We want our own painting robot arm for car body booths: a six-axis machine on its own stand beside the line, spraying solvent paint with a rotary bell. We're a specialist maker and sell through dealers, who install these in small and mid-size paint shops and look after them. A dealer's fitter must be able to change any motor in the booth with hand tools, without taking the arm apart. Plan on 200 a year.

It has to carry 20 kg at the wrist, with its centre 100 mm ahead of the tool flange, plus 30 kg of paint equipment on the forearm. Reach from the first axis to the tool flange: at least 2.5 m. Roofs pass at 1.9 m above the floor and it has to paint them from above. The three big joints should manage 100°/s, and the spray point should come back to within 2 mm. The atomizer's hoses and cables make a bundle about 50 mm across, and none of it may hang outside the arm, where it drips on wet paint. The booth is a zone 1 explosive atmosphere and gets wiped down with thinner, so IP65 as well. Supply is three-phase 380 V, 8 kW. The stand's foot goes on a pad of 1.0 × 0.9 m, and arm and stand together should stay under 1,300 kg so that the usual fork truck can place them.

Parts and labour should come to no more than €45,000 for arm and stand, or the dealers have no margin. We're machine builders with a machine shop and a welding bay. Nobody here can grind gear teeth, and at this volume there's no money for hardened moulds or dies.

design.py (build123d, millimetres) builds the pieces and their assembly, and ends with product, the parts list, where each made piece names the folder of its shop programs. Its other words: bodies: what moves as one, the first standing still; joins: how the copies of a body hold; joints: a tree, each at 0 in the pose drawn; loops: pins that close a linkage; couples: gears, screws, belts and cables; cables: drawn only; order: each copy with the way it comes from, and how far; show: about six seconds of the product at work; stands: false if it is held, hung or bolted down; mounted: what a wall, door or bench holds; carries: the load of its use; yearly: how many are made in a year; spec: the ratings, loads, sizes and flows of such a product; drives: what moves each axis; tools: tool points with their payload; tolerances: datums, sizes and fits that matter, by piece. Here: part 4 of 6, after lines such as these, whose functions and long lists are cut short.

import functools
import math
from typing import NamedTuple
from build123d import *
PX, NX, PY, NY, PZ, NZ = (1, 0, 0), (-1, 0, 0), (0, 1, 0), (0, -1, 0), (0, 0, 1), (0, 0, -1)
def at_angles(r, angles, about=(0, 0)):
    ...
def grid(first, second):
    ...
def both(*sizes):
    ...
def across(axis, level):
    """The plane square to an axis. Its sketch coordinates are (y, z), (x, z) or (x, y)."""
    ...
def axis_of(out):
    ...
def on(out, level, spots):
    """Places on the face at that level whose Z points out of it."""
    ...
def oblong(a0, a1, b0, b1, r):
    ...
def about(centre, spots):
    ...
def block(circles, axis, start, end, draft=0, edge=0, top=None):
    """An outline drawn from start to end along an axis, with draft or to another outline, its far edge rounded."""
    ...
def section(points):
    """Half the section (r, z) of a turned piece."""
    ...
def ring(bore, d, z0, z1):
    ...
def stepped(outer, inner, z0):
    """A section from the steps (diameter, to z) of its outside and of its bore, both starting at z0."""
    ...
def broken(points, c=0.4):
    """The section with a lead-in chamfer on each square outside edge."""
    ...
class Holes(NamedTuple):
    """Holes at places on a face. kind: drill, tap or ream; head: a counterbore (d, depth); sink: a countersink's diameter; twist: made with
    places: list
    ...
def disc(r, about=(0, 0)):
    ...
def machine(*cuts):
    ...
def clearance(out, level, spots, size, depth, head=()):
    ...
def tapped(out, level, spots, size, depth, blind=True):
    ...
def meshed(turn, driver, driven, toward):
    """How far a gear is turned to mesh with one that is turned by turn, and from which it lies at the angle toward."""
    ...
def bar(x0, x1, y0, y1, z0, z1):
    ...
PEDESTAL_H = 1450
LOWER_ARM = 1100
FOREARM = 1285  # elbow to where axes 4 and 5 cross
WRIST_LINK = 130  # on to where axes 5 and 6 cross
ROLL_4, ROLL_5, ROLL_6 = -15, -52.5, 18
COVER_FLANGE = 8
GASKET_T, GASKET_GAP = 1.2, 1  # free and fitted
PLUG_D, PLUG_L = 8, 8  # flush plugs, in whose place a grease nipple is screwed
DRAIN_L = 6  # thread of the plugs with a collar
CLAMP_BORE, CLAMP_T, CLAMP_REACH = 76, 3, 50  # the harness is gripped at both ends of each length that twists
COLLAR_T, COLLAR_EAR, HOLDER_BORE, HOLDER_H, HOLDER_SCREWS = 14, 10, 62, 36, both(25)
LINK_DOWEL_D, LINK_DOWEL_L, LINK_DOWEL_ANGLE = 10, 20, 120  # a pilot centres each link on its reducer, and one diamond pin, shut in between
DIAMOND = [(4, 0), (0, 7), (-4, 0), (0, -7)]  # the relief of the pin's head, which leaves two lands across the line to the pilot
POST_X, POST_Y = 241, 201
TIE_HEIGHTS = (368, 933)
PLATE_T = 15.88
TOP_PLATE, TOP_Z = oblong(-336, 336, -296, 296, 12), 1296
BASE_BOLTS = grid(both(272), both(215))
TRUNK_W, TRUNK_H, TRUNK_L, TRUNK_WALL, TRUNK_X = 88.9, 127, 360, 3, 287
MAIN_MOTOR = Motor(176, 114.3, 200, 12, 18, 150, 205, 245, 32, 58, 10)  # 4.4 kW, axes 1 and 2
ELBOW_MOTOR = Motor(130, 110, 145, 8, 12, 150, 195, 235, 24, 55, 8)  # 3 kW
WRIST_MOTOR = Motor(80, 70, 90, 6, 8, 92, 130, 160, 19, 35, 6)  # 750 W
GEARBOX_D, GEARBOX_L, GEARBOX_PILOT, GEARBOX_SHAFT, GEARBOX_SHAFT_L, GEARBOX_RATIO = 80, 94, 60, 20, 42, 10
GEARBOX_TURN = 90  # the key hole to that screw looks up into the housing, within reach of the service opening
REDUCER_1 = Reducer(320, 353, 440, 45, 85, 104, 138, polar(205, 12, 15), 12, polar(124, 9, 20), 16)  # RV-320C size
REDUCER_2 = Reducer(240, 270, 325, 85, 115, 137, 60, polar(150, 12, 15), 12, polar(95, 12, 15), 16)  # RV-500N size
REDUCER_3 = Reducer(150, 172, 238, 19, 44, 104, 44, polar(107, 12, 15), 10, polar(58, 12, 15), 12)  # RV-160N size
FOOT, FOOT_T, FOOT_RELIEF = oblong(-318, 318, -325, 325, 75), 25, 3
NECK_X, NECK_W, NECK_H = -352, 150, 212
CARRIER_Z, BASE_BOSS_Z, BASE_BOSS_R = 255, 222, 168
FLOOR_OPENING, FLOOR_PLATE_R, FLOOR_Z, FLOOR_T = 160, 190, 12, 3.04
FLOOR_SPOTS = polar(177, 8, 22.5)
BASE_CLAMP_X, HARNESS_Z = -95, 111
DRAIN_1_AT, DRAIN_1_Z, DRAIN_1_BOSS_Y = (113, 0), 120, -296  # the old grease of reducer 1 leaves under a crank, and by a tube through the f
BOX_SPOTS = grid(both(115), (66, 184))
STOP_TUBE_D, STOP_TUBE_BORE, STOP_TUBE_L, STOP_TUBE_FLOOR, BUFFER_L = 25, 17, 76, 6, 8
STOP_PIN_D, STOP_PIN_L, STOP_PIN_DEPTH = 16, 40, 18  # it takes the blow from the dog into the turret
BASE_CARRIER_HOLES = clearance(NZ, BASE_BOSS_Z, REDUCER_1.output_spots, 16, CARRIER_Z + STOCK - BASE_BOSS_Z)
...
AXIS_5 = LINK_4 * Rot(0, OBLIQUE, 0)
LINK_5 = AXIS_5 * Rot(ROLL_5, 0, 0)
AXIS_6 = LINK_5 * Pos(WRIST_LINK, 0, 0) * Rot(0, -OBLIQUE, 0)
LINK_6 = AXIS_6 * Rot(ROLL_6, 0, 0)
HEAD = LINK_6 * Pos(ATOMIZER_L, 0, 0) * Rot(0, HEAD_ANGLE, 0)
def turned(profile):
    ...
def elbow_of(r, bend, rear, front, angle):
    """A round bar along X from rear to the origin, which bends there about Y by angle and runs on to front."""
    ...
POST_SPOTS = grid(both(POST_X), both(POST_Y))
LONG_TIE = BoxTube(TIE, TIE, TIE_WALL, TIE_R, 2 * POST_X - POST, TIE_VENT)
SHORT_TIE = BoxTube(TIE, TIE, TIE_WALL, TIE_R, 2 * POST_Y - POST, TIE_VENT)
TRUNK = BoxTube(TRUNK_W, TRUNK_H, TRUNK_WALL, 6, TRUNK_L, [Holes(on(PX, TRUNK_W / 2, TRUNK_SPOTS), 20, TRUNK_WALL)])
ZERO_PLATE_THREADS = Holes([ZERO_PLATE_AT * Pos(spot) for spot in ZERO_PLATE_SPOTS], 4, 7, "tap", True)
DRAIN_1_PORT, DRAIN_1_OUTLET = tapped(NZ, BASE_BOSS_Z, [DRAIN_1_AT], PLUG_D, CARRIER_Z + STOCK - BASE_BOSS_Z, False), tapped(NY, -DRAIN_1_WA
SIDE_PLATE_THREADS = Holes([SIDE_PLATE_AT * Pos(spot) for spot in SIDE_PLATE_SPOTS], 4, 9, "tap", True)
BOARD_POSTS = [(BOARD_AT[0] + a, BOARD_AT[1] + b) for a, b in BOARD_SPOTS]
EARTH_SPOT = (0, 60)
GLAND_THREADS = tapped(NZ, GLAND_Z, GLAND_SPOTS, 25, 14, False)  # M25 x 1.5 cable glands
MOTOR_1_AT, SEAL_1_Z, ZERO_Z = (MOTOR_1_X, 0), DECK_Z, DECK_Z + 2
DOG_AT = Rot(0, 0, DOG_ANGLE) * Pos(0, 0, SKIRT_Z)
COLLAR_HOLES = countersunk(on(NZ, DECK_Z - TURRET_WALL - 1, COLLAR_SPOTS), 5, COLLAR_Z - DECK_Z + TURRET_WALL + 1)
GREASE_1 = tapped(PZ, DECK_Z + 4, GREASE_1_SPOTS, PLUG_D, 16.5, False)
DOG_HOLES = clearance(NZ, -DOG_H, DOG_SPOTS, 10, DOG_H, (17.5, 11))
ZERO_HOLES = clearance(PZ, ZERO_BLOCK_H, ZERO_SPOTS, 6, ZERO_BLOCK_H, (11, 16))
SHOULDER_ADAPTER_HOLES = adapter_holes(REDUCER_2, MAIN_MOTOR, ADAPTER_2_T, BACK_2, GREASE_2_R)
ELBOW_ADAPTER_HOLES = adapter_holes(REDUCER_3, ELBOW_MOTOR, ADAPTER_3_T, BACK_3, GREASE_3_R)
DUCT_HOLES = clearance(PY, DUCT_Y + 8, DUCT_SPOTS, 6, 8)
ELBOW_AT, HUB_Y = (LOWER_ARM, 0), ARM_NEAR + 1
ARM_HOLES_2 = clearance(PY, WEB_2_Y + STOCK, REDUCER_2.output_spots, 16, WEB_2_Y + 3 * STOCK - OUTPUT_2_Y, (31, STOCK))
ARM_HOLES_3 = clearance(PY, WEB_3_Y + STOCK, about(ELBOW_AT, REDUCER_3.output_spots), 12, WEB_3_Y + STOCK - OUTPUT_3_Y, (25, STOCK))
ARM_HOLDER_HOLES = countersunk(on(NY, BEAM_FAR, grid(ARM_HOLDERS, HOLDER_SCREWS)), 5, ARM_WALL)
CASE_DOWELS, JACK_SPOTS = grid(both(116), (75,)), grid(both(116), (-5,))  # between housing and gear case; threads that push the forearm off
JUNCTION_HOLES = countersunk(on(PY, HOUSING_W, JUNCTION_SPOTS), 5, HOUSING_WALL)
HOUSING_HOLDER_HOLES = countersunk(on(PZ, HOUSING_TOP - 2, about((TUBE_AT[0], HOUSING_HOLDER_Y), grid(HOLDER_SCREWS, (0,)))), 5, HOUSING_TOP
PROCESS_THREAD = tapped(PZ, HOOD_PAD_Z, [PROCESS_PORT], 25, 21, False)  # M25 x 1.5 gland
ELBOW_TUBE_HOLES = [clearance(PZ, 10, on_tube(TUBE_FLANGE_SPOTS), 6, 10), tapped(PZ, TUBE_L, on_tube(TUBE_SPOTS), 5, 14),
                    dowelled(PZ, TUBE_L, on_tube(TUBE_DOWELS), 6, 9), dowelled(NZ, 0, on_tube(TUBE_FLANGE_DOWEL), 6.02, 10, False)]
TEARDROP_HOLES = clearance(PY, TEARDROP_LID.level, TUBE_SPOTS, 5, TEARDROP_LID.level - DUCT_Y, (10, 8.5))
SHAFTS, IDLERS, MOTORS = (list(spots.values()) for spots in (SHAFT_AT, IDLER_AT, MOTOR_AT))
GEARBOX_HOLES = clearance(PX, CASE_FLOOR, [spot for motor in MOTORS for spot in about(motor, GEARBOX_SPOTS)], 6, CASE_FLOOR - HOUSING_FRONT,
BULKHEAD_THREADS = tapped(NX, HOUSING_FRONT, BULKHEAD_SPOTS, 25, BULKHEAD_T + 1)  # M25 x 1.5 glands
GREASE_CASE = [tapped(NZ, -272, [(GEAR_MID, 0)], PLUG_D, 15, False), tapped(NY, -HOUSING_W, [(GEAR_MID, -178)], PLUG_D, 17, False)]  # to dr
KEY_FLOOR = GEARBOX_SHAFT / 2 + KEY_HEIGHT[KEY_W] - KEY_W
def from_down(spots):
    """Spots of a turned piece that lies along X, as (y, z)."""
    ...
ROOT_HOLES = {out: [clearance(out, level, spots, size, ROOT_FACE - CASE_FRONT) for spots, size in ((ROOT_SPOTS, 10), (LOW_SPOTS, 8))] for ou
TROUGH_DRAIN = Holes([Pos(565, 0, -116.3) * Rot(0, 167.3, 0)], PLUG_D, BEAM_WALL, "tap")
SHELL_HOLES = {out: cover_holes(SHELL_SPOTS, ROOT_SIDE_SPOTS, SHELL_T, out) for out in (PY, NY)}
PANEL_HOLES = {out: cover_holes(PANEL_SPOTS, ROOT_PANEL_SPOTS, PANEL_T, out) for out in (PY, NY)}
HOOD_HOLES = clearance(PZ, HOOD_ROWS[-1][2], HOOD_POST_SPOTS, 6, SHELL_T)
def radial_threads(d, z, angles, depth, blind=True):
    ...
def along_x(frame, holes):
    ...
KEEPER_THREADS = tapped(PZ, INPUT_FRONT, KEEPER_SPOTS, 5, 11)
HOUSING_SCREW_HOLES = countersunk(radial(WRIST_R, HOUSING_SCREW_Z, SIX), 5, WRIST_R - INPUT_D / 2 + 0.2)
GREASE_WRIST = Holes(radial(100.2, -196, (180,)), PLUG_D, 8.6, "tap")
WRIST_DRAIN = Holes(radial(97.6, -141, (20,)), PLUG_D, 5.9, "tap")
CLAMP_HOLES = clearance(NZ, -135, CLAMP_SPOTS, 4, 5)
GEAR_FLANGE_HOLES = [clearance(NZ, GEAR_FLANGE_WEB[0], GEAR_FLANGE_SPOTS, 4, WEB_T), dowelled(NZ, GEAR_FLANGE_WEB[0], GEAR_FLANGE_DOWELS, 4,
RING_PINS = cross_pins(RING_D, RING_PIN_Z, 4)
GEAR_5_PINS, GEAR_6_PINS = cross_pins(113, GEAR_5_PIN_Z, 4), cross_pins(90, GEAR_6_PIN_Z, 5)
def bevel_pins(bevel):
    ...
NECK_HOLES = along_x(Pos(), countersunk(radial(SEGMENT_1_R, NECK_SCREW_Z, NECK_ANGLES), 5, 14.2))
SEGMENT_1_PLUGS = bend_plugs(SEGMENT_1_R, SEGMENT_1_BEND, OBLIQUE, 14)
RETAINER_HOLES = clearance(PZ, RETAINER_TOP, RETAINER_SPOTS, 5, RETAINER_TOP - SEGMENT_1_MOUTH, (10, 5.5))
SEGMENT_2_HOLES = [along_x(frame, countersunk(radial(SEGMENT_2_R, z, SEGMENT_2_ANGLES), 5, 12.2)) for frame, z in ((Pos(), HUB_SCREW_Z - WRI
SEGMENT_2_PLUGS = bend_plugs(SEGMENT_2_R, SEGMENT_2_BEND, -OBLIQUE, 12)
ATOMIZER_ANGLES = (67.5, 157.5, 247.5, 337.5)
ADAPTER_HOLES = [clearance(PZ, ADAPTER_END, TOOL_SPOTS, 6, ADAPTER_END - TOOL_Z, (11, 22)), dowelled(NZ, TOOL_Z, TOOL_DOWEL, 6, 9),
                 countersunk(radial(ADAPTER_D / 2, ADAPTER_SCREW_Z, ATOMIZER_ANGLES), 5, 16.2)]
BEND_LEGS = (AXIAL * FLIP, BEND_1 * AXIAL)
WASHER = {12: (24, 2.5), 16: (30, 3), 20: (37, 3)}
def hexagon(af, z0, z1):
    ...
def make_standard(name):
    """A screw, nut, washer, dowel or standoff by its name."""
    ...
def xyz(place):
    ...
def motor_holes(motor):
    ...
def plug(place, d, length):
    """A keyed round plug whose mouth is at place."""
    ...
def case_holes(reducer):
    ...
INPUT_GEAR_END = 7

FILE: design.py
def make_circlip():
    """As it sits in its groove: widest opposite its gap, with an eye for the pliers at each end."""
    r = CLIP_GROOVE.d / 2
    eye_spots = at_angles(r + 1.8, both(17))
    with BuildPart() as part:
        with BuildSketch():
            with Locations((-0.5, 0)):
                Circle(r + 1.7)
            with Locations(eye_spots):
                Circle(1.75)
                Circle(0.85, mode=Mode.SUBTRACT)
            Circle(r, mode=Mode.SUBTRACT)
            with Locations((r, 0)):
                Rectangle(r, 2.4, mode=Mode.SUBTRACT)
        extrude(amount=CLIP_T)
    return part.part


def make_buffer():
    return turned(broken(stepped([(STOP_TUBE_BORE + 0.4, 0), (STOP_TUBE_D, BUFFER_L)], [(0, BUFFER_L)], -10), 1))


def make_stop_pin():
    return turned(broken(ring(0, STOP_PIN_D + 0.01, 0, STOP_PIN_L), 1))


def make_diamond_pin():
    """Its round shank lies under z = 0, its relieved head over it, with the lands toward Y."""
    with BuildPart() as part:
        revolve(section(broken(ring(0, LINK_DOWEL_D + 0.01, -LINK_DOWEL_L / 2, LINK_DOWEL_L / 2), 0.8)), Axis.Z)
        with BuildSketch() as head:
            Circle((LINK_DOWEL_D - 0.02) / 2)
            Polygon(*DIAMOND, mode=Mode.INTERSECT)
        split(bisect_by=Plane.XY, keep=Keep.BOTTOM)
        extrude(head.sketch, amount=LINK_DOWEL_L / 2)
        chamfer(part.faces().sort_by(Axis.Z)[-1].edges(), 0.8)
    return part.part


def make_cross_pin():
    return turned(broken(ring(0, PIN_D + 0.01, 0, PIN_L), 0.3))


def make_o_ring():
    with BuildPart() as part:
        Torus(sum(O_RING) / 2, O_RING[1] / 2)
    return part.part


def make_coupling():
    """Slit along +X, with its four screws across the slit."""
    r = COUPLING_D / 2
    with BuildPart() as part:
        revolve(section(broken(ring(COUPLING_BORE, COUPLING_D, -COUPLING_L / 2, COUPLING_L / 2), 0.8)), Axis.Z)
        add(bar(0, r, -0.75, 0.75, -COUPLING_L / 2, COUPLING_L / 2), mode=Mode.SUBTRACT)
        for place in on(PY, 5, grid((12,), both(6, 18))):
            add(place * block(disc(4.6), "Z", 0, r), mode=Mode.SUBTRACT)
            add(place * make_standard("Cap screw M5x14"))
    return part.part


def make_keeper():
    return turned(ring(5.3, KEEPER_D, 0, KEEPER_T))


def make_grease_plug():
    with BuildPart() as part:
        revolve(section(broken(ring(0, PLUG_D, -PLUG_L, 0), 0.6)), Axis.Z)
        add(hexagon(PLUG_D / 2, -3, 0), mode=Mode.SUBTRACT)
    return part.part


def make_drain_plug():
    with BuildPart() as part:
        revolve(section(broken(stepped([(PLUG_D, 0), (14, 3)], [(0, 3)], -DRAIN_L), 0.6)), Axis.Z)
        add(hexagon(10, 3, 9))
    return part.part


FITTING_L = 18


def make_hose_fitting():
    with BuildPart() as part:
        revolve(section(broken(stepped([(PLUG_D, 0), (12, FITTING_L)], [(0, FITTING_L)], -PLUG_L), 0.6)), Axis.Z)
        add(hexagon(13, 0, 6))
        Hole(2.5)
    return part.part


CLAMP_EARS = grid((0,), both(CLAMP_REACH))


def make_harness_clamp():
    centre = (0, CLAMP_T / 2)
    with BuildPart() as part:
        add(block(oblong(-8, 8, -CLAMP_REACH - 7, CLAMP_REACH + 7, 3), "Z", 0, CLAMP_T))
        add(block(disc(CLAMP_BORE / 2 + CLAMP_T, centre), "X", -7, 7))
        add(block(disc(CLAMP_BORE / 2, centre), "X", -9, 9), mode=Mode.SUBTRACT)
        machine(clearance(PZ, CLAMP_T, CLAMP_EARS, 6, CLAMP_T))
    return part.part


COLLAR_THREADS = tapped(NZ, 0, COLLAR_SPOTS, 5, COLLAR_EAR, False)


def make_harness_collar():
    with BuildPart() as part:
        add(block([(*spot, 10) for spot in COLLAR_SPOTS], "Z", 0, COLLAR_EAR))
        add(block(disc(CLAMP_BORE / 2 + 8), "Z", 0, COLLAR_T))
        Hole(CLAMP_BORE / 2)
        machine(COLLAR_THREADS)
    return part.part


HOLDER_THREADS = tapped(NZ, 0, grid((0,), HOLDER_SCREWS), 5, 12)


def make_harness_holder():
    with BuildPart() as part:
        add(block([(-28, 3, 3), (28, 3, 3), (0, HOLDER_H, HOLDER_BORE / 2 + 4)], "X", -10, 10))
        add(block(disc(HOLDER_BORE / 2, (0, HOLDER_H)), "X", -10, 10), mode=Mode.SUBTRACT)
        machine(HOLDER_THREADS)
    return part.part


def make_grommet():
    return turned(broken(stepped([(21.4, -TRUNK_WALL), (20, 0), (26, 2.5)], [(17, 2.5)], -TRUNK_WALL - 3), 0.6))


def make_gland():
    with BuildPart() as part:
        add(hexagon(30, 0, 6))
        revolve(section([(0, -10), (12.5, -10), (12.5, 0), (14, 0), (14, 22), (10.5, 28), (0, 28)]), Axis.Z)
        Hole(8.1)
    return part.part


def footed(spots, size, margin, t, *blocks):
    """A bought unit that stands on a foot plate: blocks (outline, height) on a plate with its screw holes."""
    xs, ys = zip(*spots)
    with BuildPart() as part:
        add(block(oblong(min(xs) - margin[0], max(xs) + margin[0], min(ys) - margin[1], max(ys) + margin[1], 4), "Z", 0, t))
        for circles, height in blocks:
            add(block(circles, "Z", 0, height, edge=1.5))
        machine(clearance(PZ, t, spots, size, t))
    return part.part


def mirrored(spots):
    return [(-a, b) for a, b in spots]


STRIP_H, PURGE_H, FOOT_PLATE_T, LUG_T = 46, 70, 6, 2
TERMINALS = [(-77 + 14 * k, STRIP_SPOTS[0][1]) for k in range(12)]


def make_terminal_strip():
    return footed(STRIP_SPOTS, 5, (7, 16), FOOT_PLATE_T, *((oblong(a - 6.5, a + 6.5, b - 16, b + 16, 2), STRIP_H) for a, b in TERMINALS))


def make_purge_unit():
    (a, low), (_, high) = mirrored(PURGE_SPOTS)
    return footed(mirrored(PURGE_SPOTS), 5, (28, 7), FOOT_PLATE_T, (oblong(a - 28, a + 28, low + 8, high - 8, 4), PURGE_H), (disc(12, (a, high - 24)), PURGE_H + 24))


def make_earth_lug():
    with BuildPart() as part:
        add(block([(0, 0, 6), (16, 0, 3)], "Z", 0, LUG_T))
        Hole(2.65)
    return part.part


def make_exhaust_valve():
    return turned(broken(stepped([(14, -HATCH_T - 1), (16.09, 0), (26, 2.8)], [(0, 2.8)], -14), 0.6))


JUNCTION_Y = HOUSING_W - HOUSING_WALL
JUNCTION_THREADS = tapped(PY, JUNCTION_Y, JUNCTION_SPOTS, 5, 11)
JUNCTION_SOCKETS = grid((150, 170, 190, 210, 230), (-48, -74))


def make_junction_block():
    with BuildPart() as part:
        add(block(oblong(140, 240, -88, -34, 4), "Y", JUNCTION_Y, JUNCTION_Y - 22))
        for place in on(NY, JUNCTION_Y - 32, JUNCTION_SOCKETS):
            add(plug(place, 16, 11))
        machine(JUNCTION_THREADS)
    return part.part


def make_solenoid_block():
    x = SOLENOID_PORT[0]
    return footed(SOLENOID_SPOTS, 5, (25, 8), FOOT_PLATE_T, (oblong(x - 24, x + 24, -48, 48, 4), 26), *((oblong(x - 20, x + 20, y - 5, y + 5, 2), 62) for y in both(6, 18, 30, 42)))


def make_colour_changer():
    return footed(CHANGER_SPOTS, 6, (10, 10), FOOT_PLATE_T, (oblong(425, 525, -30, 30, 4), 70), *((disc(10, spot), 112) for spot in grid((439, 463, 487, 511), both(14))))


def make_paint_pump():
    return footed(PUMP_SPOTS, 6, (10, 10), FOOT_PLATE_T, (oblong(627, 703, -36, 36, 6), 58), (disc(33, (665, 0)), 176))


def make_regulator():
    return footed(REGULATOR_SPOTS, 6, (22, 10), FOOT_PLATE_T, (oblong(788, 832, -26, 26, 4), 52), *((oblong(792, 828, y - 11, y + 11, 3), 96) for y in both(12)))


SPACER_L = HOOD_ROWS[-1][2] - SHELL_T - HOOD_PAD_Z
SPACER_THREAD = tapped(PZ, SPACER_L, [(0, 0)], 6, 12)


def make_spacer():
    with BuildPart() as part:
        add(hexagon(13, 0, SPACER_L))
        revolve(section(broken(ring(0, 6, -10, 2), 0.6)), Axis.Z)
        machine(SPACER_THREAD)
    return part.part


ATOMIZER_SPIGOT_Z = 112
ATOMIZER_THREADS = along_x(Pos(), radial_threads(83.9, ADAPTER_SCREW_Z, ATOMIZER_ANGLES, 12))


def make_atomizer_body():
    """With the cascade, the valves and the air turbine inside."""
    with BuildPart() as part:
        add(Pos(ATOMIZER_L, 0, 0) * elbow_of(HEAD_D / 2 + 3, 56, -100, HEAD_L, HEAD_ANGLE))
        add(AXIAL * turned([(0, ATOMIZER_SPIGOT_Z), (41.2, ATOMIZER_SPIGOT_Z), (41.95, ATOMIZER_SPIGOT_Z + 0.8), (41.95, ADAPTER_END), (ATOMIZER_D / 2 + 3, ADAPTER_END), (ATOMIZER_D / 2 + 3, 168),
                            (ATOMIZER_D / 2, 172), (ATOMIZER_D / 2, ATOMIZER_L - 104), (HEAD_D / 2 + 2, ATOMIZER_L - 98), (0, ATOMIZER_L - 98)]))
        machine(ATOMIZER_THREADS)
    return part.part


def make_shroud():
    with BuildSketch(Plane.XZ) as half:
        with BuildLine():
            Polyline((33, SHROUD_L), (8.05, SHROUD_L), (8.05, SHROUD_L - 29.95), (13, SHROUD_L - 29.95), (13, SHROUD_L - 40.05), (0, SHROUD_L - 40.05), (0, HEAD_L), (HEAD_D / 2 + 2, HEAD_L), (HEAD_D / 2 + 2, HEAD_L + 26))
            TangentArc((HEAD_D / 2 + 2, HEAD_L + 26), (33, SHROUD_L), tangent=(0, 1))
        make_face()
    with BuildPart() as part:
        revolve(half.sketch, Axis.Z)
    return part.part


def make_bell():
    return turned([(0, SHROUD_L - 40), (12, SHROUD_L - 40), (12, SHROUD_L - 30), (8, SHROUD_L - 30), (8, SHROUD_L + 0.5), (20, SHROUD_L + 0.5), (28, BELL_L), (27, BELL_L), (17, SHROUD_L + 4), (0, SHROUD_L + 4)])


# ---------------------------------------------------------------- Where each copy stands, in the order of assembly
# Every screw, plug, pin and nut thread goes in with a locking and sealing compound, and machined faces that meet without a gasket get flange sealant. The reducers' screws are of class 12.9.
PLACES, BODIES, JOINS = {}, {"ground": []}, []


def copy(name, body, *places):
    """Notes copies of a piece on a body and gives their names."""
    first = len(PLACES.setdefault(name, []))
    PLACES[name] += places
    names = [f"{name}-{first + k + 1}" for k in range(len(places))]
    BODIES.setdefault(body, []).extend(names)
    return names


def way(frame, direction=PZ):
    return [round(v, 6) for v in (frame * Pos(direction)).position - frame.position]


def first(copies):
    return [{"put": copies}]


def put(copies, frame, direction, travel):
    return [{"put": [f"@{copies}"] if isinstance(copies, str) else copies, "from": way(frame, direction), "travel": travel}]


def group(name, *steps):
    return [{"group": name, "steps": sum(steps, [])}]


def join(how, copies, *others):
    JOINS.extend([name, other, how] for name in copies for other in others)
    return copies


def inserted(name, body, places, travel):
    """Steps that put each copy in along its own axis; those that lie parallel go in together."""
    steps = {}
    for place, named in zip(places, copy(name, body, *places)):
        steps.setdefault(tuple(way(place)), []).append(named)
    return [{"put": names, "from": list(direction), "travel": travel} for direction, names in steps.items()]


def screws(name, body, frame, holes):
    places = holes.heads() if isinstance(holes, Holes) else holes
    return inserted(name, body, [frame * place for place in places], int(name.split("x")[-1]) + 5)


def washered(name, body, frame, holes):
    """Screws on hardened washers, which spread their load on aluminium."""
    size = int(name.split("M")[-1].split("x")[0])
    seats = [frame * place for place in holes.heads()]
    return inserted(f"Washer M{size}", body, seats, 10) + screws(name, body, Pos(), [place * up(WASHER[size][1]) for place in seats])


def greased(body, frame, holes, sunk=0.5):
    return inserted("Grease plug", body, [frame * place * up(-sunk) for place in holes.places], PLUG_L + 5)


def harness_clamp(body, foot):
    """Two posts, the clamp on their ends and its screws."""
    # Each clamp, collar and holder grips the harness through a split rubber insert, which is not drawn
    top = foot * up(SPACER_L)
    return (inserted("Spacer", body, [foot * Pos(spot) for spot in CLAMP_EARS], 15) + inserted("Harness clamp", body, [top], 15)
            + screws("Cap screw M6x12", body, top, on(PZ, CLAMP_T, CLAMP_EARS)))


def dowels(name, body, frame, places, into, travel=15):
    """Dowels driven half their length into a copy."""
    steps = inserted(name, body, [frame * place * up(-int(name.split("x")[-1]) / 2) for place in places], travel)
    join("press", [pin for step in steps for pin in step["put"]], into)
    return steps


def clocked(body, frame, out, level, centre, reducer, into):
    """A diamond pin, driven into a link's seat for a reducer."""
    axis, spot = (place.position for place in on(out, level, [centre, *about(centre, reducer.dowel_spots)]))
    steps = inserted("Diamond pin", body, [frame * Plane(spot, x_dir=spot - axis, z_dir=out).location], LINK_DOWEL_L)
    join("press", steps[0]["put"], into)
    return steps


def drained(body, frame, holes):
    return inserted("Drain plug", body, [frame * place * up(0.3) for place in holes.places], DRAIN_L + 5)


def earthed(body, place, screw):
    return inserted("Earth lug", body, [place * Rot(0, 0, 180)], 20) + screws(screw, body, place, [up(LUG_T)])


def pinned(name, body, place, travel, holes, tube):
    """A gear slid or screwed on to a tube of that diameter, and the pins driven through both."""
    gear = copy(name, body, place)
    steps = inserted("Cross pin", body, [place * hole * up((tube - PIN_L) / 2 - math.hypot(*xyz(hole)[:2])) for hole in holes.places], 24)
    join("press", [pin for step in steps for pin in step["put"]], *gear)
    return put(gear, place, PZ if travel > 0 else NZ, abs(travel)) + steps


def bevelled(bevel, body, place, travel):
    """A shim against the inner ring, the bevel gear that clamps both, and its pins."""
    size = "Small" if bevel is SMALL_BEVEL else "Large"
    return put(copy(f"{size} shim", body, place * up(bevel.ring_z)), place, PZ, travel) + pinned(f"{size} bevel", body, place, travel, bevel_pins(bevel), bevel.journal)


def lying(out, level, t):
    """The place of a sheet that lies on the face at level."""
    axis, far = axis_of(out), level + sum(out) * t
    return across(axis, max(level, far) if axis == "Y" else min(level, far)).location


def gasket(name, body, frame, out, level):
    return put(copy(name, body, frame * lying(out, level - sum(out) * (GASKET_T - GASKET_GAP) / 2, GASKET_T)), frame, out, 60)


def closed(name, seal, body, frame, cover, screw, travel):
    """A gasket, its cover and their screws."""
    return gasket(seal, body, frame, cover.out, cover.level) + put(copy(name, body, frame), frame, cover.out, travel) + screws(screw, body, frame, cover.holes)


def motor(size, body, rotor, place, turn=0):
    """A motor's four parts: the stator, its brake and its encoder on one body, the rotor on another."""
    return [name for part in ("stator", "brake", "encoder") for name in copy(f"{size} {part}", body, place)] + copy(f"{size} rotor", rotor, place * up(0, turn))


def bearing(number, inner, outer, place):
    return copy(f"Bearing {number} inner ring", inner, place) + copy(f"Bearing {number} outer ring", outer, place)


def up(z, turn=0):
    return Pos(0, 0, z) * Rot(0, 0, turn)


def along_y(x, y, z):
    return Pos(x, y, z) * TO_NEAR


def at_x(x, spot, turn=0):
    return ELBOW * Pos(x, *spot) * AXIAL * Rot(0, 0, turn)


FLOOR, TRUNK_PLACE = Pos(0, 0, 0), Pos(TRUNK_X, TRUNK_L / 2, TOP_Z + TRUNK_H / 2) * Rot(90, 0, 0)
POSTS = copy("Post", "ground", *(Pos(*spot, PLATE_T) for spot in POST_SPOTS))
TIE_STEPS = []
for height in TIE_HEIGHTS:
    for side in (1, -1):
        TIE_STEPS += put(join("weld", copy("Long tie", "ground", Pos(-LONG_TIE.length / 2, side * POST_Y, height) * AXIAL), *POSTS[side < 0::2]), FLOOR, (0, side, 0), 200)
        TIE_STEPS += put(join("weld", copy("Short tie", "ground", Pos(side * POST_X, -SHORT_TIE.length / 2, height) * Rot(0, 0, 90) * AXIAL), *POSTS[1 - side:3 - side]), FLOOR, (side, 0, 0), 200)
PEDESTAL_STEPS = (
    first(join("weld", copy("Foot plate", "ground", FLOOR), *POSTS)) + put(POSTS, FLOOR, PZ, 30) + TIE_STEPS
    + put(join("weld", copy("Top plate", "ground", up(TOP_Z - PLATE_T)), *POSTS), FLOOR, PZ, 30)
    + put(join("weld", copy("Riser", "ground", up(TOP_Z)), "Top plate-1"), FLOOR, PZ, 30)
    + put(join("weld", copy("Mounting plate", "ground", up(PEDESTAL_H - PLATE_T)), "Riser-1"), FLOOR, PZ, 30)
    + put(join("weld", copy("Cable trunk", "ground", TRUNK_PLACE), "Top plate-1"), FLOOR, PX, 120)
    + put(join("snap", copy("Grommet", "ground", *(TRUNK_PLACE * place for place in TRUNK.drilled[0].places)), "Cable trunk-1"), FLOOR, PX, 15))

OUTPUT_1, MOTOR_1 = TURRET * up(CARRIER_Z), TURRET * Pos(MOTOR_1_X, 0, MOTOR_1_Z) * FLIP
WHEEL_TURN = -meshed(0, MOTOR_PINION, CENTRE_WHEEL, 0)
CENTRE = OUTPUT_1 * Rot(0, 0, WHEEL_TURN)
BASE_STEPS = (

    group("reducer 1",
          first(copy("Reducer 1 case", "turret", OUTPUT_1 * FLIP) + copy("Reducer 1 carrier", "ground", BASE * up(CARRIER_Z) * FLIP) + copy("Reducer 1 centre gear", "centre wheel", CENTRE)),
          put(copy("Centre wheel", "centre wheel", CENTRE), BASE, PZ, 30), screws("Cap screw M8x20", "centre wheel", CENTRE, CENTRE_HOLES))
    + group("base",
            first(copy("Base", "ground", BASE)), put(join("press", copy("Guide tube", "ground", BASE), "Base-1"), BASE, NZ, 440),
            clocked("ground", BASE, PZ, CARRIER_Z, (0, 0), REDUCER_1, "Base-1"),
            inserted("Stop tube", "ground", [BASE * seat for seat in STOP_SEATS], 15), inserted("Cap screw M8x20", "ground", [BASE * seat * up(STOP_TUBE_FLOOR) for seat in STOP_SEATS], STOP_TUBE_L + 20),
            inserted("Buffer", "ground", [BASE * seat * up(STOP_TUBE_L) for seat in STOP_SEATS], 15),
            inserted("Zero plate", "ground", [BASE * ZERO_PLATE_AT], 20), screws("Button screw M4x8", "ground", BASE, [place * up(ZERO_PLATE_T) for place in ZERO_PLATE_THREADS.places]),
            [{"put": copy("Hose fitting", "ground", BASE * on(PY, DRAIN_1_BOSS_Y, [(0, DRAIN_1_Z)])[0]), "path": [way(BASE, (0, -DRAIN_1_BOSS_Y, 0)), way(BASE, (0, 0, -150))]}],
            inserted("Hose fitting", "ground", [BASE * place for place in DRAIN_1_PORT.places], 15), drained("ground", BASE, DRAIN_1_OUTLET),
            put(copy("Side plate", "ground", BASE * SIDE_PLATE_AT), BASE * SIDE_PLATE_AT, PZ, 20),
            screws("Button screw M4x8", "ground", BASE, [place * up(SIDE_PLATE_T) for place in SIDE_PLATE_THREADS.places]))
    + group("axis 1",
            first(copy("Turret", "turret", TURRET)),
            [{"put": copy("Harness collar", "turret", TURRET * up(COLLAR_Z)), "path": [way(TURRET, (0, 0, 30)), way(TURRET, (-250, 0, 0)), way(TURRET, (0, 0, 220))]}],
            screws("Countersunk screw M5x30", "turret", TURRET, COLLAR_HOLES),
            put(join("press", copy("Axis 1 seal", "turret", TURRET * up(SEAL_1_Z - SEAL_1[2])), "Turret-1"), BASE, NZ, 200),  # its lip toward the grease
            put(join("press", copy("Stop pin", "turret", TURRET * DOG_AT * Pos(*DOG_PIN_AT, STOP_PIN_DEPTH - STOP_PIN_L)), "Turret-1"), BASE, NZ, 25),
            put(copy("Stop dog", "turret", TURRET * DOG_AT), BASE, NZ, 30), screws("Cap screw M10x30", "turret", TURRET * DOG_AT, DOG_HOLES),
            put("reducer 1", BASE, NZ, 180), screws("Cap screw M12x60", "turret", OUTPUT_1 * FLIP, case_holes(REDUCER_1)),
            put("base", BASE, NZ, 230), screws("Cap screw M16x55", "ground", BASE, BASE_CARRIER_HOLES),
            harness_clamp("ground", BASE * Pos(BASE_CLAMP_X, 0, BASE_BOSS_Z) * FLIP),
            gasket("Floor gasket", "ground", BASE, NZ, FLOOR_Z), put(copy("Floor plate", "ground", BASE * lying(NZ, FLOOR_Z - GASKET_GAP, FLOOR_T)), BASE, NZ, 20),
            screws("Button screw M6x14", "ground", BASE, on(NZ, FLOOR_Z - GASKET_GAP - FLOOR_T, FLOOR_SPOTS)))
    + put("axis 1", BASE, PZ, 50)
    + [{"put": copy(name, "ground", BASE * Pos(x, y, z) * turn), "path": [[0, 0, rise], way(BASE, (0, y, 0))]} for x, y in BASE_BOLTS
       for name, z, turn, rise in (("Washer M20", FOOT_T - 1, up(0), 10), ("Hexagon bolt M20x70", FOOT_T + 2, up(0), 80), ("Washer M20", -PLATE_T, FLIP, -35), ("Nut M20", -PLATE_T - 3, FLIP, -35))])
for n in (1, 2):
    join("press", [f"Buffer-{n}"], f"Stop tube-{n}")

PANEL = BASE * Plane((TERMINAL_X, 0, 0), x_dir=NY, z_dir=NX).location  # the free face of the terminal plate
BOARD_PLACE = PANEL * Pos(-BOARD_AT[0], BOARD_AT[1], BOARD_POST - TERMINAL_T)
LID_X = BOX_REAR - GASKET_GAP
BOX_STEPS = (
    group("terminal plate",
          first(copy("Terminal plate", "ground", BASE * lying(NX, BOX_FLOOR, TERMINAL_T))),
          put(join("press", copy("Standoff M3x14", "ground", *(PANEL * Pos(*spot, -TERMINAL_T) for spot in mirrored(BOARD_POSTS))), "Terminal plate-1"), PANEL, NZ, 20))  # self-clinching
    + gasket("Neck gasket", "ground", BASE, NX, NECK_X) + put(copy("Connection box", "ground", BASE), BASE, NX, 40) + put("terminal plate", BASE, NX, 220)
    + screws("Cap screw M8x30", "ground", BASE, on(NX, TERMINAL_X, BOX_SPOTS))
    + put(copy("Terminal strip", "ground", PANEL), PANEL, PZ, 200) + screws("Cap screw M5x12", "ground", PANEL, on(PZ, FOOT_PLATE_T, STRIP_SPOTS))
    + put(copy("Purge unit", "ground", PANEL), PANEL, PZ, 200) + screws("Cap screw M5x12", "ground", PANEL, on(PZ, FOOT_PLATE_T, mirrored(PURGE_SPOTS)))
    + earthed("ground", PANEL * Pos(EARTH_SPOT), "Cap screw M5x8")
    + put(copy("Battery board", "ground", BOARD_PLACE), PANEL, PZ, 200) + screws("Button screw M3x8", "ground", BOARD_PLACE, on(PZ, BOARD_T, BOARD_SPOTS))
    + inserted("Cable gland", "ground", [BASE * place for place in GLAND_THREADS.places], 15)
    + gasket("Box gasket", "ground", BASE, NX, BOX_REAR) + put(copy("Box lid", "ground", BASE * lying(NX, LID_X, BOX_LID_T)), BASE, NX, 20)
    + screws("Button screw M5x16", "ground", BASE, on(NX, LID_X - BOX_LID_T, BOX_LID_SPOTS)))

CASE_2, ADAPTER_2, MOTOR_2 = (SHOULDER_AXIS * along_y(0, y, 0) for y in (OUTPUT_2_Y, OUTPUT_2_Y - REDUCER_2.flange_to, MOTOR_2_Y))
MOTOR_2 *= Rot(0, 0, 90)  # plugs downward
HUMP_SIDE = (HUMP.flange[0][1] - HUMP.flange[0][2] + HUMP.rim, HUMP.top[0][1] - HUMP.top[0][2])
NAME_PLATE_AT = TURRET * Pos(0, -HUMP_SIDE[0], HUMP.at(COVER_FLANGE)) * Rot(90 + math.degrees(math.atan2(HUMP_SIDE[1] - HUMP_SIDE[0], HUMP.height - COVER_FLANGE)), 0, 0) * up(-NAME_PLATE.t)


def geared_motor(n, size, body, place, shaft_l):
    """On the bench, the motor of an axis gets its reducer's input gear."""
    rotor = f"rotor {n}"
    return group(f"motor {n}", first(motor(size, body, rotor, place)), put(copy(f"Reducer {n} input gear", rotor, place), place, PZ, shaft_l),
                 screws("Cap screw M8x20", rotor, place, [up(shaft_l + INPUT_GEAR_END)]))


TURRET_STEPS = (
    group("motor 1", first(motor("Main motor", "turret", "rotor 1", MOTOR_1 * Rot(0, 0, 180))),
          put(join("press", copy("Motor pinion", "rotor 1", MOTOR_1 * Rot(0, 0, 180)), "Main motor rotor-1"), MOTOR_1, PZ, 60))
    + put("motor 1", BASE, PZ, 280) + screws("Cap screw M12x35", "turret", MOTOR_1, motor_holes(MAIN_MOTOR))
    + greased("turret", TURRET, GREASE_1, 2) + dowels("Dowel 6x16", "turret", TURRET, on(PZ, ZERO_Z, ZERO_DOWELS), "Turret-1")
    + put(copy("Zero block", "turret", TURRET * up(ZERO_Z)), BASE, PZ, 20) + screws("Cap screw M6x40", "turret", TURRET * up(ZERO_Z), ZERO_HOLES)
    + put(copy("Reducer 2 case", "turret", CASE_2) + copy("Reducer 2 carrier", "lower arm", ARM * along_y(0, OUTPUT_2_Y, 0)), TURRET, NY, 150)
    + put(copy("Shoulder adapter", "turret", ADAPTER_2), TURRET, NY, 60) + screws("Cap screw M12x65", "turret", ADAPTER_2, on(NZ, -ADAPTER_2_T, REDUCER_2.case_spots))
    + greased("turret", ADAPTER_2, SHOULDER_ADAPTER_HOLES[2]) + geared_motor(2, "Main motor", "turret", MOTOR_2, MAIN_MOTOR.shaft_l)
    + put("motor 2", TURRET, NY, 80) + screws("Cap screw M12x40", "turret", MOTOR_2, motor_holes(MAIN_MOTOR))
    + closed("Shoulder cover", "Shoulder gasket", "turret", TURRET, MOTOR_2_COVER, "Cap screw M6x20", 300)
    + closed("Turret cover", "Turret gasket", "turret", TURRET, HUMP, "Cap screw M6x20", 80)
    + put(join("glue", copy("Name plate", "turret", NAME_PLATE_AT), "Turret cover-1"), TURRET, PY, 20))

ARM_STEPS = (
    group("lower arm", first(copy("Lower arm", "lower arm", ARM)),
          [{"put": copy("Harness holder", "lower arm", ARM * along_y(x, BEAM_FAR + ARM_WALL, 0)), "path": [way(ARM, (0, 6, 0)), way(ARM, (LOWER_ARM - x, 0, 0)), way(ARM, (0, 100, 0))]} for x in ARM_HOLDERS],
          screws("Countersunk screw M5x22", "lower arm", ARM, ARM_HOLDER_HOLES),
          clocked("lower arm", ARM, NY, OUTPUT_2_Y, (0, 0), REDUCER_2, "Lower arm-1"), clocked("lower arm", ARM, NY, OUTPUT_3_Y, ELBOW_AT, REDUCER_3, "Lower arm-1"))
    + put("lower arm", ARM, PY, 80) + washered("Cap screw M16x45", "lower arm", ARM, ARM_HOLES_2)
    + harness_clamp("lower arm", ARM * along_y(ARM_CLAMP_X, WEB_2_Y, 0)) + earthed("lower arm", ARM * along_y(ARM_EARTH_AT[0], WEB_2_Y, ARM_EARTH_AT[1]), "Cap screw M5x10")
    + put(join("press", copy("Axis 2 seal", "lower arm", ARM * along_y(0, HUB_Y - SEAL_2[2], 0)), "Lower arm-1"), ARM, PY, 30)
    + group("shoulder duct", first(copy("Shoulder duct", "turret", TURRET)), put(join("press", copy("Shoulder seal ring", "turret", SHOULDER_AXIS * TO_NEAR), "Shoulder duct-1"), TURRET, NY, 30))
    + dowels("Dowel 6x16", "turret", TURRET, on(PY, DUCT_Y - GASKET_GAP, DUCT_DOWELS), "Turret-1")
    + gasket("Duct gasket", "turret", TURRET, PY, DUCT_Y - GASKET_GAP) + put("shoulder duct", TURRET, PY, 40) + screws("Cap screw M6x20", "turret", TURRET, DUCT_HOLES)
    + closed("Shoulder lid", "Shoulder lid gasket", "turret", TURRET, DUCT_LID, "Cap screw M5x16", 30)
    + gasket("Window gasket", "lower arm", ARM, NY, WINDOW_Y) + put(copy("Window plate", "lower arm", ARM * lying(NY, WINDOW_Y - GASKET_GAP, WINDOW_T)), ARM, NY, 20)
    + put(copy("Arm guard", "lower arm", ARM), ARM, NY, 20) + screws("Cap screw M5x20", "lower arm", ARM, GUARD.holes))

# The wrist's gears are timed from its three axes, about X from straight down.
TUBE_5_TURN, TUBE_6_TURN, MIDDLE_TURN = ROLL_5 + 180 / LARGE_BEVEL.teeth, ROLL_5 + ROLL_6 + 360 / SMALL_BEVEL.teeth, ROLL_6 + 7.5 * 360 / SMALL_BEVEL.teeth
SHAFT_TURN = {4: ROLL_4 * RING_GEAR.teeth / PINION.teeth, 5: meshed(ROLL_4 + TUBE_5_TURN, TUBE_GEAR_5, PINION, SHAFT_ANGLE[5]), 6: meshed(ROLL_4 + TUBE_6_TURN, TUBE_GEAR_6, PINION, SHAFT_ANGLE[6])}
IDLER_TURN = {k: meshed(SHAFT_TURN[k], DRIVE_GEAR, IDLER, angles[0]) for k, angles in TRAIN_ANGLES.items()}
OUTPUT_TURN = {k: meshed(IDLER_TURN[k], IDLER, DRIVE_GEAR, angles[1]) for k, angles in TRAIN_ANGLES.items()}


def in_train(k, spot, turn=0, z=0):
    """A place in the gear case. The train of axis 4 lies end for end, in the front plane."""
    return at_x(GEAR_MID, spot, turn) * (FLIP if k == 4 else Pos(0, 0, 0)) * up(z)


BENCH_STEPS, GEARBOX_STEPS, IDLER_STEPS, SHAFT_STEPS, COUPLING_STEPS, PINION_STEPS = [], [], [], [], [], []
for n, k in enumerate(SHAFT_AT, 1):
    gearbox, wrist_motor, shaft = at_x(HOUSING_FRONT, MOTOR_AT[k]), at_x(HOUSING_FRONT - GEARBOX_L, MOTOR_AT[k]), at_x(0, SHAFT_AT[k], SHAFT_TURN[k])
    BENCH_STEPS += group(
        f"drive {k}",
        first(copy("Gearbox case", "forearm", gearbox * up(0, GEARBOX_TURN)) + copy("Gearbox output", f"output {k}", gearbox * up(0, OUTPUT_TURN[k])) + copy("Gearbox input", f"rotor {k}", wrist_motor * up(0, GEARBOX_TURN))),
        put(motor("Wrist motor", "forearm", f"rotor {k}", wrist_motor, GEARBOX_TURN), ELBOW, NX, 45), screws("Cap screw M6x20", "forearm", wrist_motor, motor_holes(WRIST_MOTOR)),
        put(join("press", copy("Drive gear", f"output {k}", in_train(k, MOTOR_AT[k], OUTPUT_TURN[k], -DRIVE_GEAR_L / 2)), f"Gearbox output-{n}"), ELBOW, PX, 35))
    join("clamp", [f"Gearbox input-{n}"], f"Wrist motor rotor-{n}")
    GEARBOX_STEPS += put(f"drive {k}", ELBOW, NX, 50)
    idler_bearing = bearing("3002", "forearm", f"idler {k}", in_train(k, IDLER_AT[k], 0, IDLER_Z + IDLER.z0))
    BENCH_STEPS += group(
        f"idler {k}", first(copy("Idler", f"idler {k}", in_train(k, IDLER_AT[k], IDLER_TURN[k], IDLER_Z))), put(idler_bearing, in_train(k, IDLER_AT[k]), NZ, 20),
        put(join("press", copy("Idler pin", "forearm", in_train(k, IDLER_AT[k])), idler_bearing[0], "Gear case-1"), in_train(k, IDLER_AT[k]), PZ, 30))
    join("press", idler_bearing[1:], f"Idler-{n}")
    IDLER_STEPS = IDLER_STEPS + put(f"idler {k}", ELBOW, PX, 50) if k == 4 else put(f"idler {k}", ELBOW, PX, 50) + IDLER_STEPS
    shaft_bearing = bearing("6903", f"shaft {k}", "forearm", at_x(CASE_FLOOR - 7, SHAFT_AT[k]))
    BENCH_STEPS += group(
        f"shaft {k}", first(copy("Drive shaft", f"shaft {k}", shaft)), put(copy("Key", f"shaft {k}", shaft * Pos(KEY_FLOOR, 0, GEAR_MID)), shaft, PX, 10),
        put(join("press", copy("Drive gear", f"shaft {k}", in_train(k, SHAFT_AT[k], SHAFT_TURN[k], -DRIVE_GEAR_L / 2)), f"Drive shaft-{n}"), ELBOW, NX, 45), put(shaft_bearing, ELBOW, NX, 10))
    join("press", shaft_bearing[:1], f"Drive shaft-{n}")
    SHAFT_STEPS += put(f"shaft {k}", ELBOW, PX, 50)
    pinion = at_x(FOREARM, SHAFT_AT[k], SHAFT_TURN[k])
    COUPLING_STEPS += [{"put": join("clamp", copy("Shaft coupling", f"shaft {k}", shaft * up(COUPLING_X)), f"Drive shaft-{n}", f"Pinion shaft {k}-1"),
                        "path": [way(ELBOW, (COUPLING_L / 2 + 1, 0, 0)), way(ELBOW, (0, -SHAFT_AT[k][0], -SHAFT_AT[k][1] / 2)), way(ELBOW, (0, 0, 100))]}]
    PINION_STEPS += put(join("press", copy("Pinion seal", "forearm", pinion * up(PINION_SEAL_Z + PINION_SEAL[2]) * FLIP), "Input flange-1"), ELBOW, PX, 30)
    for number, z, side in (("3002", INPUT_REAR, NX), ("NKI2016", NEEDLE_Z, PX)):
        rings = bearing(number, f"shaft {k}", "forearm", pinion * up(z))
        join("press", rings[:1], f"Pinion shaft {k}-1")
        join("press", rings[1:], "Input flange-1")
        PINION_STEPS += put(rings, ELBOW, side, 20)
    PINION_STEPS += put(copy(f"Pinion shaft {k}", f"shaft {k}", pinion), ELBOW, PX, 135)
    PINION_STEPS += put(join("snap", copy("Circlip", f"shaft {k}", pinion * up(CLIP_Z + 0.025)), f"Pinion shaft {k}-1"), pinion, NZ, 80)

CASE_3, ADAPTER_3, MOTOR_3 = (ELBOW * along_y(0, y, 0) for y in (OUTPUT_3_Y, CASE_3_Y, MOTOR_3_Y))
ELBOW_TUBE = ELBOW * along_y(TUBE_AT[0], HOUSING_W, TUBE_AT[1])
HATCH_FACE = HATCH_Y + GASKET_GAP + HATCH_T
ELBOW_STEPS = (
    BENCH_STEPS + geared_motor(3, "Elbow motor", "forearm", MOTOR_3, ELBOW_MOTOR.shaft_l)
    + group("gear case", first(copy("Gear case", "forearm", ELBOW)), GEARBOX_STEPS, screws("Cap screw M6x16", "forearm", ELBOW, GEARBOX_HOLES), IDLER_STEPS,
            inserted("Cable gland", "forearm", [ELBOW * place for place in BULKHEAD_THREADS.places], 15), *(greased("forearm", ELBOW, holes) for holes in GREASE_CASE))
    + group("elbow",
            first(copy("Elbow housing", "forearm", ELBOW)),
            [{"put": copy("Junction block", "forearm", ELBOW), "path": [way(ELBOW, (0, -110, 0)), way(ELBOW, (-190, 0, 61)), way(ELBOW, (0, -180, 0))]}],
            screws("Countersunk screw M5x16", "forearm", ELBOW, JUNCTION_HOLES),
            [{"put": copy("Harness holder", "forearm", ELBOW * Pos(TUBE_AT[0], HOUSING_HOLDER_Y, TUBE_AT[1] + HOLDER_H) * Rot(0, 0, 90) * FLIP),
              "path": [way(ELBOW, (0, -HOUSING_HOLDER_Y, 0)), way(ELBOW, (-TUBE_AT[0], 0, -TUBE_AT[1])), way(ELBOW, (0, -180, 0))]}],
            screws("Countersunk screw M5x45", "forearm", ELBOW, HOUSING_HOLDER_HOLES), inserted("Cable gland", "forearm", [ELBOW * place for place in PROCESS_THREAD.places], 15),
            dowels("Dowel 8x24", "forearm", ELBOW, on(PX, HOUSING_FRONT, CASE_DOWELS), "Elbow housing-1"), dowels("Dowel 6x16", "forearm", ELBOW, on(PY, HOUSING_W, TUBE_FLANGE_DOWEL), "Elbow housing-1"),
            put(copy("Elbow adapter", "forearm", ADAPTER_3), ELBOW, PY, 130), greased("forearm", ADAPTER_3, ELBOW_ADAPTER_HOLES[2]),
            put(copy("Reducer 3 case", "forearm", CASE_3) + copy("Reducer 3 carrier", "lower arm", ARM * along_y(LOWER_ARM, OUTPUT_3_Y, 0)), ELBOW, PY, 130),
            screws("Cap screw M10x55", "forearm", CASE_3, case_holes(REDUCER_3)),
            put("motor 3", ELBOW, NY, 240), screws("Cap screw M8x30", "forearm", MOTOR_3, motor_holes(ELBOW_MOTOR)),
            put(copy("Elbow tube", "forearm", ELBOW_TUBE), ELBOW, PY, 20), screws("Cap screw M6x22", "forearm", ELBOW_TUBE, ELBOW_TUBE_HOLES[0]),
            dowels("Dowel 6x16", "forearm", ELBOW, on(PY, DUCT_Y, TUBE_DOWELS), "Elbow tube-1"))
    + put("elbow", ELBOW, NY, 150) + washered("Cap screw M12x35", "lower arm", ARM, ARM_HOLES_3)
    + put(join("press", copy("Axis 3 seal", "lower arm", ARM * along_y(LOWER_ARM, HUB_Y - SEAL_3[2], 0)), "Lower arm-1"), ARM, PY, 30)
    + group("elbow duct", first(copy("Elbow duct", "forearm", ELBOW)), put(join("press", copy("Elbow seal ring", "forearm", ELBOW * TO_NEAR), "Elbow duct-1"), ELBOW, NY, 30))
    + put("elbow duct", ELBOW, PY, 40) + screws("Cap screw M5x20", "forearm", ELBOW, TEARDROP_HOLES)
    + closed("Elbow lid", "Elbow lid gasket", "forearm", ELBOW, TEARDROP_LID, "Cap screw M5x16", 30)
    + put("gear case", ELBOW, PX, 280) + SHAFT_STEPS
    + closed("Elbow cover", "Elbow gasket", "forearm", ELBOW, MOTOR_3_COVER, "Cap screw M6x20", 70)
    + gasket("Service gasket", "forearm", ELBOW, NY, -HOUSING_W) + put(copy("Service plate", "forearm", ELBOW * lying(NY, -HOUSING_W - GASKET_GAP, HATCH_T)), ELBOW, NY, 20)
    + screws("Button screw M5x10", "forearm", ELBOW, on(NY, -HOUSING_W - GASKET_GAP - HATCH_T, SERVICE_SPOTS))
    + group("hatch", first(copy("Hatch", "forearm", ELBOW * lying(PY, HATCH_Y + GASKET_GAP, HATCH_T))),
            put(join("press", copy("Exhaust valve", "forearm", ELBOW * on(PY, HATCH_FACE, [EXHAUST_AT])[0]), "Hatch-1"), ELBOW, PY, 35))
    + gasket("Hatch gasket", "forearm", ELBOW, PY, HATCH_Y) + put("hatch", ELBOW, PY, 40) + screws("Button screw M5x10", "forearm", ELBOW, on(PY, HATCH_FACE, HATCH_SPOTS))
    + group("forearm", first(copy("Forearm", "forearm", ELBOW)),
            put(join("press", copy("Shaft seal", "forearm", *(at_x(CASE_FRONT, spot) for spot in SHAFTS)), "Forearm-1"), ELBOW, NX, 15), drained("forearm", ELBOW, TROUGH_DRAIN))
    + put("forearm", ELBOW, PX, 730) + screws("Cap screw M10x80", "forearm", ELBOW, ROOT_HOLES[PX][0]) + screws("Cap screw M8x80", "forearm", ELBOW, ROOT_HOLES[PX][1]) + COUPLING_STEPS)

FIXED, ROLLED, BENT, LAST = WRIST * AXIAL, LINK_4 * AXIAL, LINK_5 * AXIAL, LINK_6 * AXIAL
TUBE_5, TUBE_6, MIDDLE = ROLLED * up(0, TUBE_5_TURN), ROLLED * up(0, TUBE_6_TURN), BENT * up(0, MIDDLE_TURN)
SEGMENT_2, SLEEVE, RETAINER = LINK_5 * Pos(WRIST_LINK, 0, 0), AXIS_6 * AXIAL, AXIS_5 * AXIAL


def seated(number, inner, outer, place, direction, travel):
    """A bearing put on to one copy and into another; each is given as (body, copy)."""
    rings = bearing(number, inner[0], outer[0], place)
    join("press", rings[:1], inner[1])
    join("press", rings[1:], outer[1])
    return put(rings, place, direction, travel)


def liner_bend(name, body, place):
    bend = copy("Liner bend", body, place)
    return group(name, first(bend), *(put(join("snap", copy("O-ring", body, place * leg * up(O_RING_Z)), *bend), place * leg, PZ, 10) for leg in BEND_LEGS))


INNER, OUTER, ROLL = ("tube 6", "Inner tube-1"), ("tube 5", "Outer tube-1"), ("first segment", "Roll hub-1")
HUB, MID, FLANGE, SLEEVED = ("second segment", "Middle hub-1"), ("middle tube", "Middle tube-1"), ("flange", "Tool flange-1"), ("second segment", "Flange sleeve-1")
join("press", ["Ring gear-1"], "Gear flange-1")
WRIST_STEPS = (

    group("input flange", first(copy("Input flange", "forearm", FIXED)), put(join("press", copy("Tube seal", "forearm", FIXED * up(TUBE_SEAL_Z + TUBE_SEAL[2]) * FLIP), "Input flange-1"), FIXED, PZ, 20), PINION_STEPS,
          inserted("Keeper", "forearm", [FIXED * place for place in KEEPER_THREADS.places], 60), screws("Cap screw M5x10", "forearm", FIXED * up(KEEPER_T), KEEPER_THREADS),
          dowels("Dowel 6x16", "forearm", FIXED, on(NZ, INPUT_REAR, INPUT_DOWEL_SPOTS), "Input flange-1"))
    + group("wrist housing", first(copy("Wrist housing", "forearm", FIXED)), put(bearing("RA15008", "first segment", "forearm", FIXED * up(ROLL_RING[0])), FIXED, NZ, 125),
            put(copy("Clamp ring", "forearm", FIXED), FIXED, NZ, 125), screws("Cap screw M4x12", "forearm", FIXED, CLAMP_HOLES),
            put(join("press", copy("Axis 4 seal", "forearm", FIXED * up(-108)), "Wrist housing-1"), FIXED, PZ, 15), greased("forearm", FIXED, GREASE_WRIST), drained("forearm", FIXED, WRIST_DRAIN))
    + group("ring gear", first(copy("Gear flange", "first segment", ROLLED)), pinned("Ring gear", "first segment", ROLLED, -15, RING_PINS, RING_SEAT.d))
    + group("outer tube", first(copy("Outer tube", "tube 5", TUBE_5)), seated("61821", OUTER, ROLL, ROLLED * up(HUB_4_SEATS[1].z0), PZ, 35), bevelled(LARGE_BEVEL, "tube 5", TUBE_5, 20),
            put(copy("Roll hub", "first segment", ROLLED), ROLLED, NZ, 145), seated("61821", OUTER, ROLL, ROLLED * up(HUB_4_REAR), NZ, 65),
            put(copy("Large shim", "gear 5", TUBE_5 * up(GEAR_5_BORE.z1)), TUBE_5, NZ, 50), pinned("Outer tube gear", "gear 5", TUBE_5, -50, GEAR_5_PINS, LARGE_BEVEL.journal))
    + group("middle hub", first(copy("Middle tube", "middle tube", MIDDLE)), pinned("Small bevel", "middle tube", MIDDLE * up(WRIST_LINK), 20, bevel_pins(SMALL_BEVEL), SMALL_BEVEL.journal),
            put(copy("Small shim", "middle tube", MIDDLE * up(PAIR_Z[1] + THIN_W)), BENT, NZ, 45), seated("K08008", MID, HUB, BENT * up(PAIR_Z[1]), NZ, 45),
            put(copy("Bearing spacer", "middle tube", MIDDLE), BENT, NZ, 35), put(copy("Middle hub", "second segment", BENT), BENT, NZ, 65), seated("K08008", MID, HUB, BENT * up(PAIR_Z[0]), NZ, 30),
            bevelled(SMALL_BEVEL, "middle tube", MIDDLE * FLIP, 20),
            put(bearing("RB11012", "second segment", "first segment", BENT * up(BEND_RING[0])), BENT, NZ, 50), bevelled(LARGE_BEVEL, "second segment", BENT * FLIP, 40))
    + group("flange", first(copy("Tool flange", "flange", LAST)),
            put(join("press", copy("Axis 6 seal", "second segment", SLEEVE * up(SEAL_6_Z)), "Flange sleeve-1"), SLEEVE, NZ, 55), seated("K08008", FLANGE, SLEEVED, SLEEVE * up(PAIR_Z[1]), NZ, 45),
            put(copy("Bearing spacer", "flange", LAST), LAST, NZ, 35), put(copy("Flange sleeve", "second segment", SLEEVE), SLEEVE, NZ, 55), seated("K08008", FLANGE, SLEEVED, SLEEVE * up(PAIR_Z[0]), NZ, 30),
            bevelled(SMALL_BEVEL, "flange", LAST * FLIP, 20))
    + liner_bend("first bend", "first segment", LINK_4) + liner_bend("second bend", "second segment", SEGMENT_2 * FLIP)
    + group("wrist", first(copy("Inner tube", "tube 6", TUBE_6)), seated("K08008", INNER, OUTER, ROLLED * up(TUBE_6_RINGS[1]), PZ, 30), bevelled(SMALL_BEVEL, "tube 6", TUBE_6, 20),
            put("outer tube", FIXED, NZ, 205), seated("K08008", INNER, OUTER, ROLLED * up(TUBE_6_RINGS[0]), NZ, 60),
            put(copy("Small shim", "gear 6", TUBE_6 * up(GEAR_6_BORE.z1)), TUBE_6, NZ, 50), pinned("Inner tube gear", "gear 6", TUBE_6, -50, GEAR_6_PINS, SMALL_BEVEL.journal),
            put("wrist housing", FIXED, NZ, 130), put("ring gear", FIXED, NZ, 125), screws("Cap screw M4x12", "first segment", ROLLED, GEAR_FLANGE_HOLES[0]),
            dowels("Dowel 4x12", "first segment", ROLLED, on(NZ, HUB_4_REAR, GEAR_FLANGE_DOWELS), "Roll hub-1"),
            put("first bend", FIXED, PZ, 25), put(copy("First segment", "first segment", LINK_4), FIXED, PZ, 180), screws("Countersunk screw M5x18", "first segment", LINK_4, NECK_HOLES),
            *(greased("first segment", LINK_4, holes) for holes in SEGMENT_1_PLUGS),
            put("middle hub", RETAINER, PZ, 55), put(copy("Bearing retainer", "first segment", RETAINER), RETAINER, PZ, 50), screws("Cap screw M5x16", "first segment", RETAINER, RETAINER_HOLES),
            put(join("press", copy("Axis 5 seal", "first segment", RETAINER * up(SEAL_5_Z)), "Bearing retainer-1"), RETAINER, PZ, 40),
            put("second bend", BENT, PZ, 25), put(copy("Second segment", "second segment", SEGMENT_2), BENT, PZ, 105),
            screws("Countersunk screw M5x16", "second segment", SEGMENT_2, SEGMENT_2_HOLES[0]), *(greased("second segment", SEGMENT_2, holes) for holes in SEGMENT_2_PLUGS),
            put("flange", SLEEVE, PZ, 55), screws("Countersunk screw M5x16", "second segment", SEGMENT_2, SEGMENT_2_HOLES[1]),
            put("input flange", FIXED, NZ, 100), screws("Countersunk screw M5x18", "forearm", FIXED, HOUSING_SCREW_HOLES),
            put(copy("Liner", "forearm", FIXED), FIXED, NZ, 230), put(copy("Hose guide", "hose guide", FIXED * up(INPUT_REAR + 0.1)), FIXED, NZ, 40))
    + put("wrist", FIXED, PZ, 85) + screws("Cap screw M8x35", "forearm", ELBOW, on(NX, BEAM_END - END_WALL, from_down(INPUT_SPOTS))))

ON_DECK, ON_HOUSING, NOZZLE = ELBOW * up(DECK_TOP), ELBOW * up(HOOD_PAD_Z), HEAD * AXIAL
ON_GASKET = ON_HOUSING * up(GASKET_GAP)
PAINT_STEPS = put(copy("Deck", "forearm", ELBOW * up(BEAM_TOP)), ELBOW, PZ, 20) + screws("Cap screw M6x18", "forearm", ELBOW, on(PZ, DECK_TOP, DECK_SPOTS))
for unit, spots in (("Colour changer", CHANGER_SPOTS), ("Paint pump", PUMP_SPOTS), ("Air regulator", REGULATOR_SPOTS)):
    PAINT_STEPS += put(copy(unit, "forearm", ON_DECK), ELBOW, PZ, 20) + screws("Cap screw M6x12", "forearm", ON_DECK, on(PZ, FOOT_PLATE_T, spots))
PAINT_STEPS += (
    gasket("Solenoid gasket", "forearm", ELBOW, PZ, HOOD_PAD_Z)
    + put(copy("Solenoid block", "forearm", ON_GASKET), ELBOW, PZ, 20) + screws("Cap screw M5x16", "forearm", ON_GASKET, on(PZ, FOOT_PLATE_T, SOLENOID_SPOTS))
    + inserted("Spacer", "forearm", [ON_HOUSING * Pos(spot) for spot in HOOD_POST_SPOTS], 15)
    + dowels("Dowel 6x16", "flange", LAST, on(PZ, TOOL_Z, TOOL_DOWEL), "Tool flange-1")
    + put(copy("Atomizer adapter", "flange", LAST), LAST, PZ, 15) + screws("Cap screw M6x20", "flange", LAST, ADAPTER_HOLES[0])
    + put(join("press", copy("Hose guide", "flange", LAST * up(ATOMIZER_SPIGOT_Z - 8)), "Atomizer adapter-1"), LAST, PZ, 35)
    + put(copy("Atomizer body", "flange", LINK_6) + copy("Atomizer shroud", "flange", NOZZLE) + copy("Atomizer bell", "bell", NOZZLE), LAST, PZ, 25)
    + screws("Countersunk screw M5x25", "flange", LAST, ADAPTER_HOLES[2])
    + put(copy("Hood", "forearm", ELBOW), ELBOW, PZ, 120) + screws("Button screw M6x12", "forearm", ELBOW, HOOD_HOLES))
for side, out in (("Left", PY), ("Right", NY)):
    for cover, sets in ((f"{side} panel", PANEL_HOLES[out]), (f"{side} shell", SHELL_HOLES[out])):
        PAINT_STEPS += put(copy(cover, "forearm", ELBOW), ELBOW, out, 150) + screws("Button screw M5x10", "forearm", ELBOW, [place for holes in sets for place in holes.places])

GREY, CREAM, BLACK, STEEL, RUBBER = "#a9adad paint", "#cfc89a paint", "black paint", "blackened steel", "black rubber"
